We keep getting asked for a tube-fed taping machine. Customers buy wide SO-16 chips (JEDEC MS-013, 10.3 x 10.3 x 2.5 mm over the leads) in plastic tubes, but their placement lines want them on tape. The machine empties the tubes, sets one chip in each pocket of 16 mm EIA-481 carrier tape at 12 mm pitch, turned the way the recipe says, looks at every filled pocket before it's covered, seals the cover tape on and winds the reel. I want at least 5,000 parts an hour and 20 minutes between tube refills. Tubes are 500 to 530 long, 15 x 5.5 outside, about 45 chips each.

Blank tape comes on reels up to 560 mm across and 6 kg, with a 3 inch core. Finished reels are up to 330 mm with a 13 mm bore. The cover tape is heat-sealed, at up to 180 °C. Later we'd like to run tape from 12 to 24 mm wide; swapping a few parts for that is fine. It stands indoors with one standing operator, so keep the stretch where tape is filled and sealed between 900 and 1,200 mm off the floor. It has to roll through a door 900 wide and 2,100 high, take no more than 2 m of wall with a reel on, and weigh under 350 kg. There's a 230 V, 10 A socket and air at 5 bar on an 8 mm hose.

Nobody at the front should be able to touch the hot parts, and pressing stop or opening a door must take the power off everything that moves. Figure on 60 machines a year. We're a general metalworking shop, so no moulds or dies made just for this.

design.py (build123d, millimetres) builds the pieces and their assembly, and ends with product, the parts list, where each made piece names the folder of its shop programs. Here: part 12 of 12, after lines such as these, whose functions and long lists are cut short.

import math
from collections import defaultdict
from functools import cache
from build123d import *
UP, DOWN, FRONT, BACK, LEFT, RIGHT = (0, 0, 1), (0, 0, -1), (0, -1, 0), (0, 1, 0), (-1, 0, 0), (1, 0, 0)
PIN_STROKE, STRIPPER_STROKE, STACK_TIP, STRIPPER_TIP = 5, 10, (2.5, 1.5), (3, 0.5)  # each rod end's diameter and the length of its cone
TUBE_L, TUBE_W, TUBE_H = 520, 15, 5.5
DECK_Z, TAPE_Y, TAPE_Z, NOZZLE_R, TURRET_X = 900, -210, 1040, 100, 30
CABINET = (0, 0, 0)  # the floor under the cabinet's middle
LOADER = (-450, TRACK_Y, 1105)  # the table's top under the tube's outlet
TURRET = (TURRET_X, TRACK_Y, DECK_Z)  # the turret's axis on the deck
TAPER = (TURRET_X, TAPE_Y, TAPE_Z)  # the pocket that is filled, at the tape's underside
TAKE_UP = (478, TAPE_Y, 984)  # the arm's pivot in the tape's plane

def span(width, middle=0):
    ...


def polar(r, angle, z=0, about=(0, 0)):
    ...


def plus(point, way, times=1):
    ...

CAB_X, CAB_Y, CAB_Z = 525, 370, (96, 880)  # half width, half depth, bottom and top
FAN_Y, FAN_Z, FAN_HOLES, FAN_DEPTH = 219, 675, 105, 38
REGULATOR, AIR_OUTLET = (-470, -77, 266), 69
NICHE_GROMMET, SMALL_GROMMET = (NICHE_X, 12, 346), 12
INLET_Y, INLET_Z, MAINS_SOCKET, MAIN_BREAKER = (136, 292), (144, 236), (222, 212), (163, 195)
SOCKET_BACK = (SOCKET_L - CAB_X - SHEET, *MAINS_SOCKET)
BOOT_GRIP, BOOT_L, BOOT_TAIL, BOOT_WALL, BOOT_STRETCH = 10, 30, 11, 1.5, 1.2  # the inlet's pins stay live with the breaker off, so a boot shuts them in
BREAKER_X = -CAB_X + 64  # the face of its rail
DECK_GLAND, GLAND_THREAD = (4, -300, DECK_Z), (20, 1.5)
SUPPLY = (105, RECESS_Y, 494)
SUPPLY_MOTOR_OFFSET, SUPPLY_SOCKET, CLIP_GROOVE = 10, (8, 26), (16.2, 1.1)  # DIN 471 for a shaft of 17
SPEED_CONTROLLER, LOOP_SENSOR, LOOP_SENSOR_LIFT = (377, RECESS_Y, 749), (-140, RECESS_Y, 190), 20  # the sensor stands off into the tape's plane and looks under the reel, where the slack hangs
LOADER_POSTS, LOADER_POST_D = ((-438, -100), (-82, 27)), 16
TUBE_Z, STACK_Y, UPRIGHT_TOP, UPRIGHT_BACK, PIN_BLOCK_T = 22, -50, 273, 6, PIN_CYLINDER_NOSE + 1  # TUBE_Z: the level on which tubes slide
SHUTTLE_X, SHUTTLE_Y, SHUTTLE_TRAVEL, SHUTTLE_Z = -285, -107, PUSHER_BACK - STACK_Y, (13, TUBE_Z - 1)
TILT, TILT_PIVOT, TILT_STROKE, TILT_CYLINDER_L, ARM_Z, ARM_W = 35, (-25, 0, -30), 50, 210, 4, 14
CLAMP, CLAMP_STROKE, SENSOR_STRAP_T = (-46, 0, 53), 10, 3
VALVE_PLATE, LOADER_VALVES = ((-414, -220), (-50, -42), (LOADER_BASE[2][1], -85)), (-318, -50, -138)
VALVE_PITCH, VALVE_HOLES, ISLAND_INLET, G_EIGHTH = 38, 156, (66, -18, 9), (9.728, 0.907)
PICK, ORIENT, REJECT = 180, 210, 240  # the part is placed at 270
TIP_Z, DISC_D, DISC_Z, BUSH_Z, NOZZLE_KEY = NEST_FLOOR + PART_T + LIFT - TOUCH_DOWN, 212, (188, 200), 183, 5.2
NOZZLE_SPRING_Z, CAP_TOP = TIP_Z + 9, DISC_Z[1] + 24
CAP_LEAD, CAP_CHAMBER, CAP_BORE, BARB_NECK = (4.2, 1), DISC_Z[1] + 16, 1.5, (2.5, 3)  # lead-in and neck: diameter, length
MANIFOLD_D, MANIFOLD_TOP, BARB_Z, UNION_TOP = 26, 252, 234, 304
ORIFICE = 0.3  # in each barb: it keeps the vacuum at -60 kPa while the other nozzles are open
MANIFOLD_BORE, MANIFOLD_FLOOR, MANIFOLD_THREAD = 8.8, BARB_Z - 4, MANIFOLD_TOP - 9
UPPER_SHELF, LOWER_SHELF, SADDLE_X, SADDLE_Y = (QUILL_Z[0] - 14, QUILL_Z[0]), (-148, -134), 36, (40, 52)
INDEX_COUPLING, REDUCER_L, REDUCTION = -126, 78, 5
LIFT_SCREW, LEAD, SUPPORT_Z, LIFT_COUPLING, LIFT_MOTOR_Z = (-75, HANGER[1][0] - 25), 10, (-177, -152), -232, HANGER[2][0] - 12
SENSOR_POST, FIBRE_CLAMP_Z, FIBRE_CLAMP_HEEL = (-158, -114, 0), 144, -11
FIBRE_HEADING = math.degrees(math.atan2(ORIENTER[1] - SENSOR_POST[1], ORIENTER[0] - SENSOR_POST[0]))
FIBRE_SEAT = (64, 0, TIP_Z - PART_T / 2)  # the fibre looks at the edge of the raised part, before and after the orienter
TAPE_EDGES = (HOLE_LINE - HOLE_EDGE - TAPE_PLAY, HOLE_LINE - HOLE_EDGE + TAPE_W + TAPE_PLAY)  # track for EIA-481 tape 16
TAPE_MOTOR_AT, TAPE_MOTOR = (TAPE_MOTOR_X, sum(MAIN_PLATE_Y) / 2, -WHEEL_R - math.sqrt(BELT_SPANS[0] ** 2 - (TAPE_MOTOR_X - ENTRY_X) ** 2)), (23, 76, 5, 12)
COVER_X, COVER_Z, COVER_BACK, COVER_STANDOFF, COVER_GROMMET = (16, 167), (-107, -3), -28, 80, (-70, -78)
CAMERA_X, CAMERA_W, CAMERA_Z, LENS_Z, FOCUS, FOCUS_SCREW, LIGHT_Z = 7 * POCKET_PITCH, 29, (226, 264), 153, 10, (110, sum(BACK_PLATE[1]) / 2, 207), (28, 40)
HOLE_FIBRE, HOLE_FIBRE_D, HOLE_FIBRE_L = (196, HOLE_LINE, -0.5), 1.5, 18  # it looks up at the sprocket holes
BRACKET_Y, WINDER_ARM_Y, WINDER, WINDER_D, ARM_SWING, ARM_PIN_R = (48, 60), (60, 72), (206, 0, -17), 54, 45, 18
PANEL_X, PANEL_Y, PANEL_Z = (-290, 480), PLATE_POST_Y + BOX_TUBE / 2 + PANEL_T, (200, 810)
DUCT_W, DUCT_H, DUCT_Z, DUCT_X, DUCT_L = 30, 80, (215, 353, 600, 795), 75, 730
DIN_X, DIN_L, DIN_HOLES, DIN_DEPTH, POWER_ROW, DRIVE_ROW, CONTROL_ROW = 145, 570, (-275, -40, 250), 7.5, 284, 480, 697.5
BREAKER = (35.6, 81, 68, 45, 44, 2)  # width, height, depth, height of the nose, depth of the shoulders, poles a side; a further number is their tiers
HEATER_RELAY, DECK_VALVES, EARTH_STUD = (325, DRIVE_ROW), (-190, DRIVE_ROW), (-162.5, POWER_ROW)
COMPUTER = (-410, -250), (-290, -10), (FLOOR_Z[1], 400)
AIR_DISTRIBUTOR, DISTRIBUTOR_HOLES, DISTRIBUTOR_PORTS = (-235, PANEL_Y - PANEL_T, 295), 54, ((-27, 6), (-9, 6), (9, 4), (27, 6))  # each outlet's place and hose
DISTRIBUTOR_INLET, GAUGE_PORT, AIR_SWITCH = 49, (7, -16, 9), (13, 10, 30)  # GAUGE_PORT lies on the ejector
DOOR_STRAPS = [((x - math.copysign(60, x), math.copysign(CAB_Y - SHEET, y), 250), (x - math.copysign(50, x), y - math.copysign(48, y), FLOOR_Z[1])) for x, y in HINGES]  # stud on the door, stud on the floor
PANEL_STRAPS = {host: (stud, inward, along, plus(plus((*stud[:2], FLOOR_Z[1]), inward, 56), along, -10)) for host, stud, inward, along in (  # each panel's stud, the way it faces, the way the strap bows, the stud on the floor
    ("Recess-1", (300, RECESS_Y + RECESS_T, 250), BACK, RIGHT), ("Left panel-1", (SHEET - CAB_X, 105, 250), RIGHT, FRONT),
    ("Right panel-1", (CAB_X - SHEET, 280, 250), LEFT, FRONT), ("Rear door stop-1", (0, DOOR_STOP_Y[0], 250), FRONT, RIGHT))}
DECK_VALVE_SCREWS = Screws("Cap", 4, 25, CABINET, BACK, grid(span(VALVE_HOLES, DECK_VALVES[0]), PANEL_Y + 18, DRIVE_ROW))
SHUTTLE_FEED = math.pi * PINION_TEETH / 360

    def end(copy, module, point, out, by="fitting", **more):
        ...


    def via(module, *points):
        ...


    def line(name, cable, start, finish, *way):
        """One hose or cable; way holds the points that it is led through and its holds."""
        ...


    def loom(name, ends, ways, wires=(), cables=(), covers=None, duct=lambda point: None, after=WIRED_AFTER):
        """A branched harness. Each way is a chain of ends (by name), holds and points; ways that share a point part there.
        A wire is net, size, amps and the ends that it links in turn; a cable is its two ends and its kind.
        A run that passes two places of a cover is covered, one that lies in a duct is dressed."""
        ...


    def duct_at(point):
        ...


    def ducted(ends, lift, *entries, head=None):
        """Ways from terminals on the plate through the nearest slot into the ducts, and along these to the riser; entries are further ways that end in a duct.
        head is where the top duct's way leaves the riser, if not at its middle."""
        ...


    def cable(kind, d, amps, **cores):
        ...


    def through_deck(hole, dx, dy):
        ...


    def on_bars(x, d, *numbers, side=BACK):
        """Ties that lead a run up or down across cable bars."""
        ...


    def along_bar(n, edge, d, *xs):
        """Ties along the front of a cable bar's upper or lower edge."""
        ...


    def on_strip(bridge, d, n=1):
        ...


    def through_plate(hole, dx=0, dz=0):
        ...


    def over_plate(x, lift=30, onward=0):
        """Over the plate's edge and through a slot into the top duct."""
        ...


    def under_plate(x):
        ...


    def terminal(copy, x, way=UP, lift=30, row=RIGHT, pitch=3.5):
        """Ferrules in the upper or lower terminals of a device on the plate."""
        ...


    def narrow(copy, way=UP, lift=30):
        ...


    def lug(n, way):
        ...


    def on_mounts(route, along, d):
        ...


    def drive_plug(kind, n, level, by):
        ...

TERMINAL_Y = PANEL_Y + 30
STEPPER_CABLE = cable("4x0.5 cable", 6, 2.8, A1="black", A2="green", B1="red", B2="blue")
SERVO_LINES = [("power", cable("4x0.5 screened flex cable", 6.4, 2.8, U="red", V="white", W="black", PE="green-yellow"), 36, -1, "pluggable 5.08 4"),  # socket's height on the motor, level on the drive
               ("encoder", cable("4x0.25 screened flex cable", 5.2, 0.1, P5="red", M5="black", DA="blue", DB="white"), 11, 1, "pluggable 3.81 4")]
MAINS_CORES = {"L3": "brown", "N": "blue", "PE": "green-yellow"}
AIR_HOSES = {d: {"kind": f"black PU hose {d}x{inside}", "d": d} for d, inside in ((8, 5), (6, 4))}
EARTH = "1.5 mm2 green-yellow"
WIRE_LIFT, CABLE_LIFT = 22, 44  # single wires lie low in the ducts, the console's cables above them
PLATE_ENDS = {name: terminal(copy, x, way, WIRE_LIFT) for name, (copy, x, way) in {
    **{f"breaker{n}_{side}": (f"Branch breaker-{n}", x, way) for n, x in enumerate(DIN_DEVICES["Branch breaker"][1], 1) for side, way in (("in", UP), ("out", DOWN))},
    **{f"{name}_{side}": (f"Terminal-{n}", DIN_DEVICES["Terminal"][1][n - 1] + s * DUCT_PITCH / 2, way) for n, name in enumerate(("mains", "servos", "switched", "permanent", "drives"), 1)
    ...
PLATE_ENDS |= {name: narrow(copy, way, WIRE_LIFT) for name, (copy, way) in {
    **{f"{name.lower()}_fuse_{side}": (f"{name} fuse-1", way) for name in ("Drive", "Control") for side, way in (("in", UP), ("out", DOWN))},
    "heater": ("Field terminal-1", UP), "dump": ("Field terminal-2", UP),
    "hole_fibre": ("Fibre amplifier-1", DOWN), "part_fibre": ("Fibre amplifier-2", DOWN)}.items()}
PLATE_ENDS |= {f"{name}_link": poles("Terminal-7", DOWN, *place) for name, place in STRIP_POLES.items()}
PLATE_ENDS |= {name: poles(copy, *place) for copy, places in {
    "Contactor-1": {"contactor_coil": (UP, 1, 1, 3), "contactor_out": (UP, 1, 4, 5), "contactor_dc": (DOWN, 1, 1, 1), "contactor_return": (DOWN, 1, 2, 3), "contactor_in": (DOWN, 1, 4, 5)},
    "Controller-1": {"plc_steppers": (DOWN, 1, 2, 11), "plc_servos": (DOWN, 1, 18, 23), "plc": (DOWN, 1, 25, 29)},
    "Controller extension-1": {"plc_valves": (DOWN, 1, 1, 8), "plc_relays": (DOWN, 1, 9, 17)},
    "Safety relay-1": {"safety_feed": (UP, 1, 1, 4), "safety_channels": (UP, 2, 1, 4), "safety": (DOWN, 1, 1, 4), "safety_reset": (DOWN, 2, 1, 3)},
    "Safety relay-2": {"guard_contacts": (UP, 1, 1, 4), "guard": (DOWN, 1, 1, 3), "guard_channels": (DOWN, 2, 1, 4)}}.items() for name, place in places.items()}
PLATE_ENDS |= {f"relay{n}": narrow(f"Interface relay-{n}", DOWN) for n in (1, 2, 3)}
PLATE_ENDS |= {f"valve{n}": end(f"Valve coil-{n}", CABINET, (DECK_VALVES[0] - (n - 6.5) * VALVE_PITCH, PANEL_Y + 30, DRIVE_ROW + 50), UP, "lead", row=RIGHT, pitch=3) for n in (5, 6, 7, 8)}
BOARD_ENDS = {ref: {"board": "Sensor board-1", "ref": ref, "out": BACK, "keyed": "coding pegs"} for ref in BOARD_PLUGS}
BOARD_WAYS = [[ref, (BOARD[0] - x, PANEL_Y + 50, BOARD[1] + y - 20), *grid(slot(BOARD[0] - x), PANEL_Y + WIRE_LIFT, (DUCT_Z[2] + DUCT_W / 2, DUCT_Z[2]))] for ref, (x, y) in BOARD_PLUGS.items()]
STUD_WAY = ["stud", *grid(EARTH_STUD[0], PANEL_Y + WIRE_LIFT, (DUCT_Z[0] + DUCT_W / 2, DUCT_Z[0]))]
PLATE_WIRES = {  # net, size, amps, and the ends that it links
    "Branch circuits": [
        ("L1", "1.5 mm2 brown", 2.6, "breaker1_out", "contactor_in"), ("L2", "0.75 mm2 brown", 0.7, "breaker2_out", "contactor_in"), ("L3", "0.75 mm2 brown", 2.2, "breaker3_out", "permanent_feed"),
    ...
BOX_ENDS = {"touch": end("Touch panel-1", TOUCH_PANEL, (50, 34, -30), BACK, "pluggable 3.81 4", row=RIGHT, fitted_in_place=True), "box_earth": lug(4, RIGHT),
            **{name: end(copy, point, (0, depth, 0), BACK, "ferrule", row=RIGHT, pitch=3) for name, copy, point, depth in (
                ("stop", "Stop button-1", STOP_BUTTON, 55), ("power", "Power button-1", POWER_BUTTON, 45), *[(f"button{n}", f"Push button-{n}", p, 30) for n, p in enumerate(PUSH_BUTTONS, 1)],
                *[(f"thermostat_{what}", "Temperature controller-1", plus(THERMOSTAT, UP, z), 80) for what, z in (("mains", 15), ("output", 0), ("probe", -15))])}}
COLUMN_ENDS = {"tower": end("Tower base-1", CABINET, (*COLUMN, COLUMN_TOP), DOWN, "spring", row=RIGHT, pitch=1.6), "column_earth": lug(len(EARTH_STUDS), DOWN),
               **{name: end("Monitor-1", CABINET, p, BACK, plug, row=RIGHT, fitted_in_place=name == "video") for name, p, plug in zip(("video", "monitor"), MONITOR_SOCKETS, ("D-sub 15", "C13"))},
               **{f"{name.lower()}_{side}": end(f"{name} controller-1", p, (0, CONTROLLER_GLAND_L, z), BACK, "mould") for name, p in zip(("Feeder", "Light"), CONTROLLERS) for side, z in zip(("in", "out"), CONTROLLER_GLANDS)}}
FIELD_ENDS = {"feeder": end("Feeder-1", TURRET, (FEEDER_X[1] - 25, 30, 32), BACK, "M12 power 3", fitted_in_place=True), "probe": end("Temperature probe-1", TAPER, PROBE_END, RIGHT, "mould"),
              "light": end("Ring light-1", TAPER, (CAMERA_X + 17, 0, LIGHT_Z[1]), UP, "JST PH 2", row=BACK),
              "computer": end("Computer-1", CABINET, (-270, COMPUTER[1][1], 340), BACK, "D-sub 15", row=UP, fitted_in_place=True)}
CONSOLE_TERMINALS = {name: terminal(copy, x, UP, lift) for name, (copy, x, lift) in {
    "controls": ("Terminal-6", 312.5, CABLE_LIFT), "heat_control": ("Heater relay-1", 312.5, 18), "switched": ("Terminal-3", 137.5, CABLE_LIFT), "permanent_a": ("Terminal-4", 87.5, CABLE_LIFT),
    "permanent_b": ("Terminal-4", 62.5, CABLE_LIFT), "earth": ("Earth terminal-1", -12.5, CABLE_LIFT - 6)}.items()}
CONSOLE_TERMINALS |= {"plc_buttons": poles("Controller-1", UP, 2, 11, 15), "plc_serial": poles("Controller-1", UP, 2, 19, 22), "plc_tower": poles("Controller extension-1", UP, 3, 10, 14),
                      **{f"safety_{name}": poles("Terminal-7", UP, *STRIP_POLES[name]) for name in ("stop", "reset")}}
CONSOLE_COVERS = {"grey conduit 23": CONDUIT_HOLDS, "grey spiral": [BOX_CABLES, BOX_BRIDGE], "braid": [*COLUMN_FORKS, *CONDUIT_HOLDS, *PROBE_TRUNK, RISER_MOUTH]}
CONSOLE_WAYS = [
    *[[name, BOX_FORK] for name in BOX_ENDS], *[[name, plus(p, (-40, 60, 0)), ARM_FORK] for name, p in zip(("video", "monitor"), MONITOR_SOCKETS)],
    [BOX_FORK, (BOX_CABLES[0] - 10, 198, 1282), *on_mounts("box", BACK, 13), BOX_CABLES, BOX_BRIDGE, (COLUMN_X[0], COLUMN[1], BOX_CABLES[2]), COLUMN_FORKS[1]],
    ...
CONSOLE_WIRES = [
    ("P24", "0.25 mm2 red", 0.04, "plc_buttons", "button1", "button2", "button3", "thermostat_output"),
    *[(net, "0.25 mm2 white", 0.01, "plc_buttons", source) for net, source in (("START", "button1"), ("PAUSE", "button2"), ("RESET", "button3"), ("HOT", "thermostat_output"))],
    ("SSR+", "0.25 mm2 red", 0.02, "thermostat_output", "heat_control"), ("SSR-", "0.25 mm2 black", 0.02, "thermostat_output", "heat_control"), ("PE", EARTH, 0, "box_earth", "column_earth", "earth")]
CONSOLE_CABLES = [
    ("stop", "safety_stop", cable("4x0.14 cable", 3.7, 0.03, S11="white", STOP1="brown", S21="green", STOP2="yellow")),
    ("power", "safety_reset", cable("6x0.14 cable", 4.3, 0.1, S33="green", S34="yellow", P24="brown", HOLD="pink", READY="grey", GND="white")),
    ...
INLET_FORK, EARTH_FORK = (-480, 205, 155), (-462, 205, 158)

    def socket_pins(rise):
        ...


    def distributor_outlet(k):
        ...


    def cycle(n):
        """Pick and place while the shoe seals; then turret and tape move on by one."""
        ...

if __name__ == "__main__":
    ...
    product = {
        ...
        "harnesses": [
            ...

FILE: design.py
            line("Tape motor cable", STEPPER_CABLE, end("Tape motor-1", TAPER, plus(TAPE_MOTOR_AT, (-28.2, -70, 0)), LEFT, "mould"), drive_plug("Stepper", 1, -1, "pluggable 3.81 4"),
                 *via(TAPER, (COVER_X[0], *COVER_GROMMET)), {"by": "Deck gland-1", "at": plus(DECK_GLAND, UP, 12), "along": DOWN}, (55, -290, 828), *on_mounts("tape motor", BACK, 6), (115, -70, 780),
                 *on_bars(100, 6, 3, 4), *through_plate(2), (108, 235, 465)),
            *[line(f"Index {what} cable", kind, end("Index servo-1", TURRET, (39, 0, LOWER_SHELF[0] - REDUCER_L - 80 + height), RIGHT, "mould"), drive_plug("Servo", 1, level, plug),
                   (185, -35, 590 + height), *along_bar(3, (0, 0, -level), kind["d"], 270), (364 - 6 * level, 56, 585), *through_plate(0, -6 * level), (362, 280, DRIVE_ROW + 12 * level), (385, 335, DRIVE_ROW + 30 * level))
              for what, kind, height, level, plug in SERVO_LINES],
            *[line(f"Lift {what} cable", kind, end("Lift servo-1", TURRET, (LIFT_SCREW[0], LIFT_SCREW[1] + 39, LIFT_MOTOR_Z - 136 + height), BACK, "mould"), drive_plug("Servo", 2, level, plug),
                   *along_bar(4, (0, 0, -level), kind["d"], 70), (160 - 6 * level, 52, 500), *through_plate(1, -6 * level), (182, 280, DRIVE_ROW + 12 * level), (205, 335, DRIVE_ROW + 30 * level))
              for what, kind, height, level, plug in SERVO_LINES],
            line("Lift brake cable", cable("2x0.5 cable", 4.6, 0.3, BRAKE="red", GND="black"), end("Lift servo-1", TURRET, (LIFT_SCREW[0], LIFT_SCREW[1] + 30, LIFT_MOTOR_Z - 70), BACK, "mould"),
                 narrow("Interface relay-1"), (20, 15, 580), *on_bars(40, 4.6, 3, side=FRONT), *on_bars(40, 4.6, 1), *over_plate(12.5)),
            line("Supply motor cable", cable("4x0.5 cable", 5.6, 0.1, U1="brown", U2="black", N="blue", PE="green-yellow"), end("Supply motor-1", SUPPLY, (30, 145, -SUPPLY_MOTOR_OFFSET), RIGHT, "mould"),
                 end("Speed controller-1", SPEED_CONTROLLER, (0, 90, -20), BACK, "Mini-Fit 4", row=RIGHT), *along_bar(4, DOWN, 5.6, 270), (370, 5, 600), (377, -20, 690)),
            line("Fan cable", cable("3x0.75 cable", 5.7, 0.1, **MAINS_CORES), end("Fan frame-1", CABINET, (20 - CAB_X, FAN_Y - 40, FAN_Z - 60), DOWN, "mould"), terminal("Terminal-4", 62.5, DOWN, CABLE_LIFT),
                 *on_mounts("fan wall", DOWN, 5.7), (-450, 145, 275), (-405, 158, 180), *on_mounts("fan", RIGHT, 5.7), (62.5, PANEL_Y + CABLE_LIFT, DUCT_Z[0])),
            line("Camera cable", cable("black USB cable", 6, 0.6), end("Camera-1", TAPER, (CAMERA_X, 0, CAMERA_Z[1]), UP, "mould"), end("Computer-1", CABINET, (-320, COMPUTER[1][1], 340), BACK, "USB-A", row=RIGHT),
                 *via(TAPER, (96, 35, 310), (116, 80, 250), (140, 82, 150)), on_strip(-1, 6, 2), on_strip(-1, 6), *through_deck(2, -7, -8), (215, -40, 800),
                 *along_bar(2, UP, 6, 130, 10, -110, -230), (-288, 56, 700), *on_bars(-300, 6, 3, 4, 5)),
            line("Part fibre", {"kind": "black plastic fibre", "d": 2.2}, end("Fibre head-1", TURRET, polar(FIBRE_SEAT[0] - 12, FIBRE_HEADING, FIBRE_SEAT[2], SENSOR_POST), polar(-1, FIBRE_HEADING), "mould"),
                 {**narrow("Fibre amplifier-2"), "by": "fitting"}, *via(TURRET, (-170, -125, 160), (-208, -142, 105), (-205, -95, 20), (-215, -40, 28), (-212, 30, 26)), *on_mounts("part fibre", BACK, 2.2), (-140, 55, 942),
                 *through_deck(1, -11, 4), *over_plate(-62.5, 36)),
            line("Hole fibre", {"kind": "black plastic fibre", "d": 1.3}, end("Hole fibre head-1", TAPER, plus(HOLE_FIBRE, DOWN, HOLE_FIBRE_L), DOWN, "mould"), {**narrow("Fibre amplifier-1"), "by": "fitting"},
                 *via(TAPER, (202, -24, -92)), *on_mounts("hole fibre", RIGHT, 1.3), *via(TAPER, (305, -5, -120), (312, 70, -105)), *through_deck(3, 0, 9), (425, -10, 820), *along_bar(1, UP, 1.3, 350, 210, 70), (-15, 62, 838),
                 *over_plate(-37.5, 36)),
            line("Dump valve cable", cable("2x0.5 cable", 4.6, 0.13, AIR="brown", GND="blue"), end("Dump valve-1", REGULATOR, (-24, 58, 42), UP, "mould"), narrow("Field terminal-2", DOWN),
                 plus(NICHE_GROMMET, LEFT, 20), plus(NICHE_GROMMET, RIGHT, 20), (-385, 110, 200), *on_mounts("dump valve", RIGHT, 4.6), (-37.5, TERMINAL_Y, DUCT_Z[0])),
            line("Speed controller mains", cable("3x0.75 cable", 5.7, 0.1, L2K="brown", N="blue", PE="green-yellow"), end("Speed controller-1", SPEED_CONTROLLER, (0, 90, 5), BACK, "ferrule", row=RIGHT, pitch=5),
                 terminal("Terminal-3", 137.5, DOWN), (400, 20, 720), *on_bars(428, 5.7, 3, 4, 5), *on_mounts("speed", DOWN, 5.7), (405, 60, 170), *on_mounts("speed floor", LEFT, 5.7), *under_plate(137.5)),
            line("Computer mains", cable("3x0.75 cable", 5.7, 0.7, **MAINS_CORES), end("Computer-1", CABINET, (-300, COMPUTER[1][1], 180), BACK, "C13", row=RIGHT), terminal("Terminal-4", 62.5, DOWN),
                 (-270, 62, 165), *on_mounts("computer", RIGHT, 5.7), *under_plate(62.5)),
            line("Network cable", cable("Cat6 cable", 5.5, 0), end("Computer-1", CABINET, (-295, COMPUTER[1][1], 340), BACK, "RJ45", row=RIGHT),
                 end("Controller-1", CABINET, (187.5, PANEL_Y + DIN_DEPTH + 75, CONTROL_ROW + 15), BACK, "RJ45", row=RIGHT), *on_bars(-280, 5.5, 5, 4, 3), (-272, 44, 735),
                 *along_bar(1, DOWN, 5.5, -210, -110, -10, 90), (160, 56, 840), *on_mounts("network", BACK, 5.5), (184, 250, 800)),
            line("Main air hose", AIR_HOSES[8], end("Dump valve-1", REGULATOR, (20, 20 + AIR_OUTLET, 0), RIGHT), end("Air distributor-1", AIR_DISTRIBUTOR, (-DISTRIBUTOR_INLET, -8, 0), LEFT)),
            line("Deck valve hose", AIR_HOSES[6], distributor_outlet(0), end("Inlet elbow-2", CABINET, (DECK_VALVES[0] - ISLAND_INLET[0], PANEL_Y + ISLAND_INLET[2] + 20, DRIVE_ROW + ISLAND_INLET[1] - 12), BACK),
                 (-260, 85, 375), *through_plate(7), (-256, 186, 428)),
            line("Loader valve hose", AIR_HOSES[6], end("Inlet elbow-1", LOADER, plus(LOADER_VALVES, (ISLAND_INLET[0] + 20, -ISLAND_INLET[2], ISLAND_INLET[1] - 12)), RIGHT), distributor_outlet(1),
                 *on_mounts("loader air", RIGHT, 6), *via(LOADER, (105, -10, -180), (114, 42, -172)), *through_deck(0, -1, -10), (-330, 10, 740), *on_bars(-328, 6, 3), (-285, 82, 530), *on_bars(-240, 6, 5)),

            *[loom(name, {**PLATE_ENDS, **BOARD_ENDS, "stud": lug(1, DOWN)}, ducted(PLATE_ENDS, WIRE_LIFT, *BOARD_WAYS, STUD_WAY), wires, duct=duct_at, after=DECK_VALVE_SCREWS.names[-1])
              for name, wires in PLATE_WIRES.items()],
            loom("Console", BOX_ENDS | COLUMN_ENDS | FIELD_ENDS | CONSOLE_TERMINALS, CONSOLE_WAYS, CONSOLE_WIRES, CONSOLE_CABLES, CONSOLE_COVERS, duct_at),
            loom("Inlet", {"socket": socket_pins(4), **{pole: end("Main breaker-1", CABINET, (BREAKER_X - 21, y, MAIN_BREAKER[1] - BREAKER[1] / 2), DOWN, "screw")
                                                        for pole, y in zip(("live", "neutral"), span(BREAKER[0] / 2, MAIN_BREAKER[0]))}},
                 [["socket", plus(SOCKET_BACK, (BOOT_L, 0, 1.5)), (-464, 218, 195), INLET_FORK], ["neutral", INLET_FORK], ["live", (-474, 175, 145), INLET_FORK]],
                 [("L0", "1.5 mm2 brown", 5.5, "socket", "live"), ("N0", "1.5 mm2 blue", 5.5, "socket", "neutral")], covers={"shrink": ["socket", INLET_FORK]}, after="Panel nut-1"),
            loom("Inlet earth", {"socket": socket_pins(-4), "frame": lug(2, FRONT), "plate": lug(11, FRONT)},
                 [["socket", plus(SOCKET_BACK, (BOOT_L, 0, -3)), (-466, 222, 195), EARTH_FORK], ["plate", EARTH_FORK], ["frame", EARTH_FORK]], [("PE", EARTH, 0, "socket", "frame", "plate")]),
            loom("Mains feed", {"breaker": end("Main breaker-1", CABINET, (BREAKER_X - 21, MAIN_BREAKER[0], MAIN_BREAKER[1] + BREAKER[1] / 2), UP, "ferrule", row=BACK, pitch=BREAKER[0] / 2), "frame": lug(3, RIGHT),
                                "terminal": terminal("Terminal-1", 212.5, DOWN)},
                 [["breaker", (-455, 170, 272), (-410, 190, 190), on_mounts("mains", RIGHT, 6.5)[0]], ["frame", *on_mounts("mains", RIGHT, 6.5), (212.5, TERMINAL_Y, DUCT_Z[0]), "terminal"]],
                 [("L", "1.5 mm2 brown", 5.5, "breaker", "terminal"), ("N", "1.5 mm2 blue", 5.5, "breaker", "terminal"), ("PE", EARTH, 0, "frame", "terminal")],
                 covers={"spiral": on_mounts("mains", RIGHT, 6.5)}),
            *[loom(f"Door strap {k + 1}", {"door": lug(5 + 2 * k, DOWN), "frame": lug(6 + 2 * k, inward)}, [["door", plus(plus(floor, UP, 45), inward, 60), "frame"]],
                   [("PE", "2.5 mm2 green-yellow flex", 0, "door", "frame")], after="@rear") for k, ((_, floor), inward) in enumerate(zip(DOOR_STRAPS, (RIGHT, LEFT, RIGHT)))],
            *[loom(f"Panel strap {k + 1}", {"panel": lug(12 + 2 * k, DOWN), "frame": lug(13 + 2 * k, along)}, [["panel", plus(plus(floor, UP, 45), along, 50), "frame"]],
                   [("PE", "2.5 mm2 green-yellow flex", 0, "panel", "frame")], after="@rear") for k, (_, _, along, floor) in enumerate(PANEL_STRAPS.values())],
        ],
        "tools": [{"on": "Nozzle-7", "at": plus(TURRET, polar(NOZZLE_R, PICK, TIP_Z)), "payload_kg": 0.002}, {"on": "Tilt arm-1", "at": plus(LOADER, (-TUBE_L / 2, 0, TUBE_Z)), "payload_kg": 0.06},
                  {"on": "Arbor-1", "at": plus(TAKE_UP, WINDER), "payload_kg": 1.5}, {"on": "Supply hub-1", "at": plus(SUPPLY, FRONT, 80), "payload_kg": 6}],
        "show": [{"move": {"left stack pin": PIN_STROKE, "right stack pin": PIN_STROKE}, "seconds": 0.2}, {"move": {"shuttle pinion": SHUTTLE_TRAVEL / SHUTTLE_FEED}, "seconds": 0.5},
                 {"move": {"shuttle pinion": 0, "tube clamp": CLAMP_STROKE}, "seconds": 0.5}, {"move": {"tilt": TILT, "left stack pin": 0, "right stack pin": 0}, "seconds": 0.8},
                 *cycle(1), *cycle(2), *cycle(3), {"move": {"tilt": 0}, "seconds": 0.8}, {"move": {"tube clamp": 0}, "seconds": 0.2}],
        "spec": {
            "size": [1745, 780, 1850],
            "grams": 275000,  # an estimate, without tubes and reels
            "volts": 230, "watts": 1500, "hot": {"Cartridge heater-1": 200},
            "work": [{"drive": "shuttle pinion", "by": "motor", "out": "shuttle", "travel": SHUTTLE_TRAVEL, "newtons": 15, "rated": 300}],
            "loads": [{"on": "Supply hub-1", "newtons": 60},  # a full reel of carrier tape
                      {"on": "Arbor-1", "newtons": 15},  # a full reel of parts
                      {"on": "Loader table-1", "newtons": 300, "at": plus(LOADER, (LOADER_POSTS[0][0], STACK_Y, 0))},  # someone leans on the loader
                      {"on": "Stop button head-1", "newtons": 100, "way": BACK}, {"joint": "sealer", "newtons": 157}, {"joint": "turret", "newton_metres": 9}],
            "flows": [{"of": "air", "bar": -0.6, "in": plus(TURRET, polar(NOZZLE_R, PICK, TIP_Z + 1)), "out": plus(TURRET, polar(NOZZLE_R, PICK, CAP_TOP + 5)), "bore": CAP_BORE},
                      {"of": "air", "bar": -0.6, "in": plus(TURRET, polar(MANIFOLD_D / 2 + 7, PICK, BARB_Z)), "out": plus(TURRET, UP, MANIFOLD_THREAD - 1), "bore": ORIFICE}],
            "mates": [["Front tape rail-1", "tape track 16", plus(TAPER, (110, sum(TAPE_EDGES) / 2, 0)), RIGHT], ["Entry guide-1", "tape track 16"],
                      ["Arbor-1", "reel arbor"], ["Supply spindle-1", "reel arbor"], ["Monitor plate-1", "VESA 75"]],
        },
    }
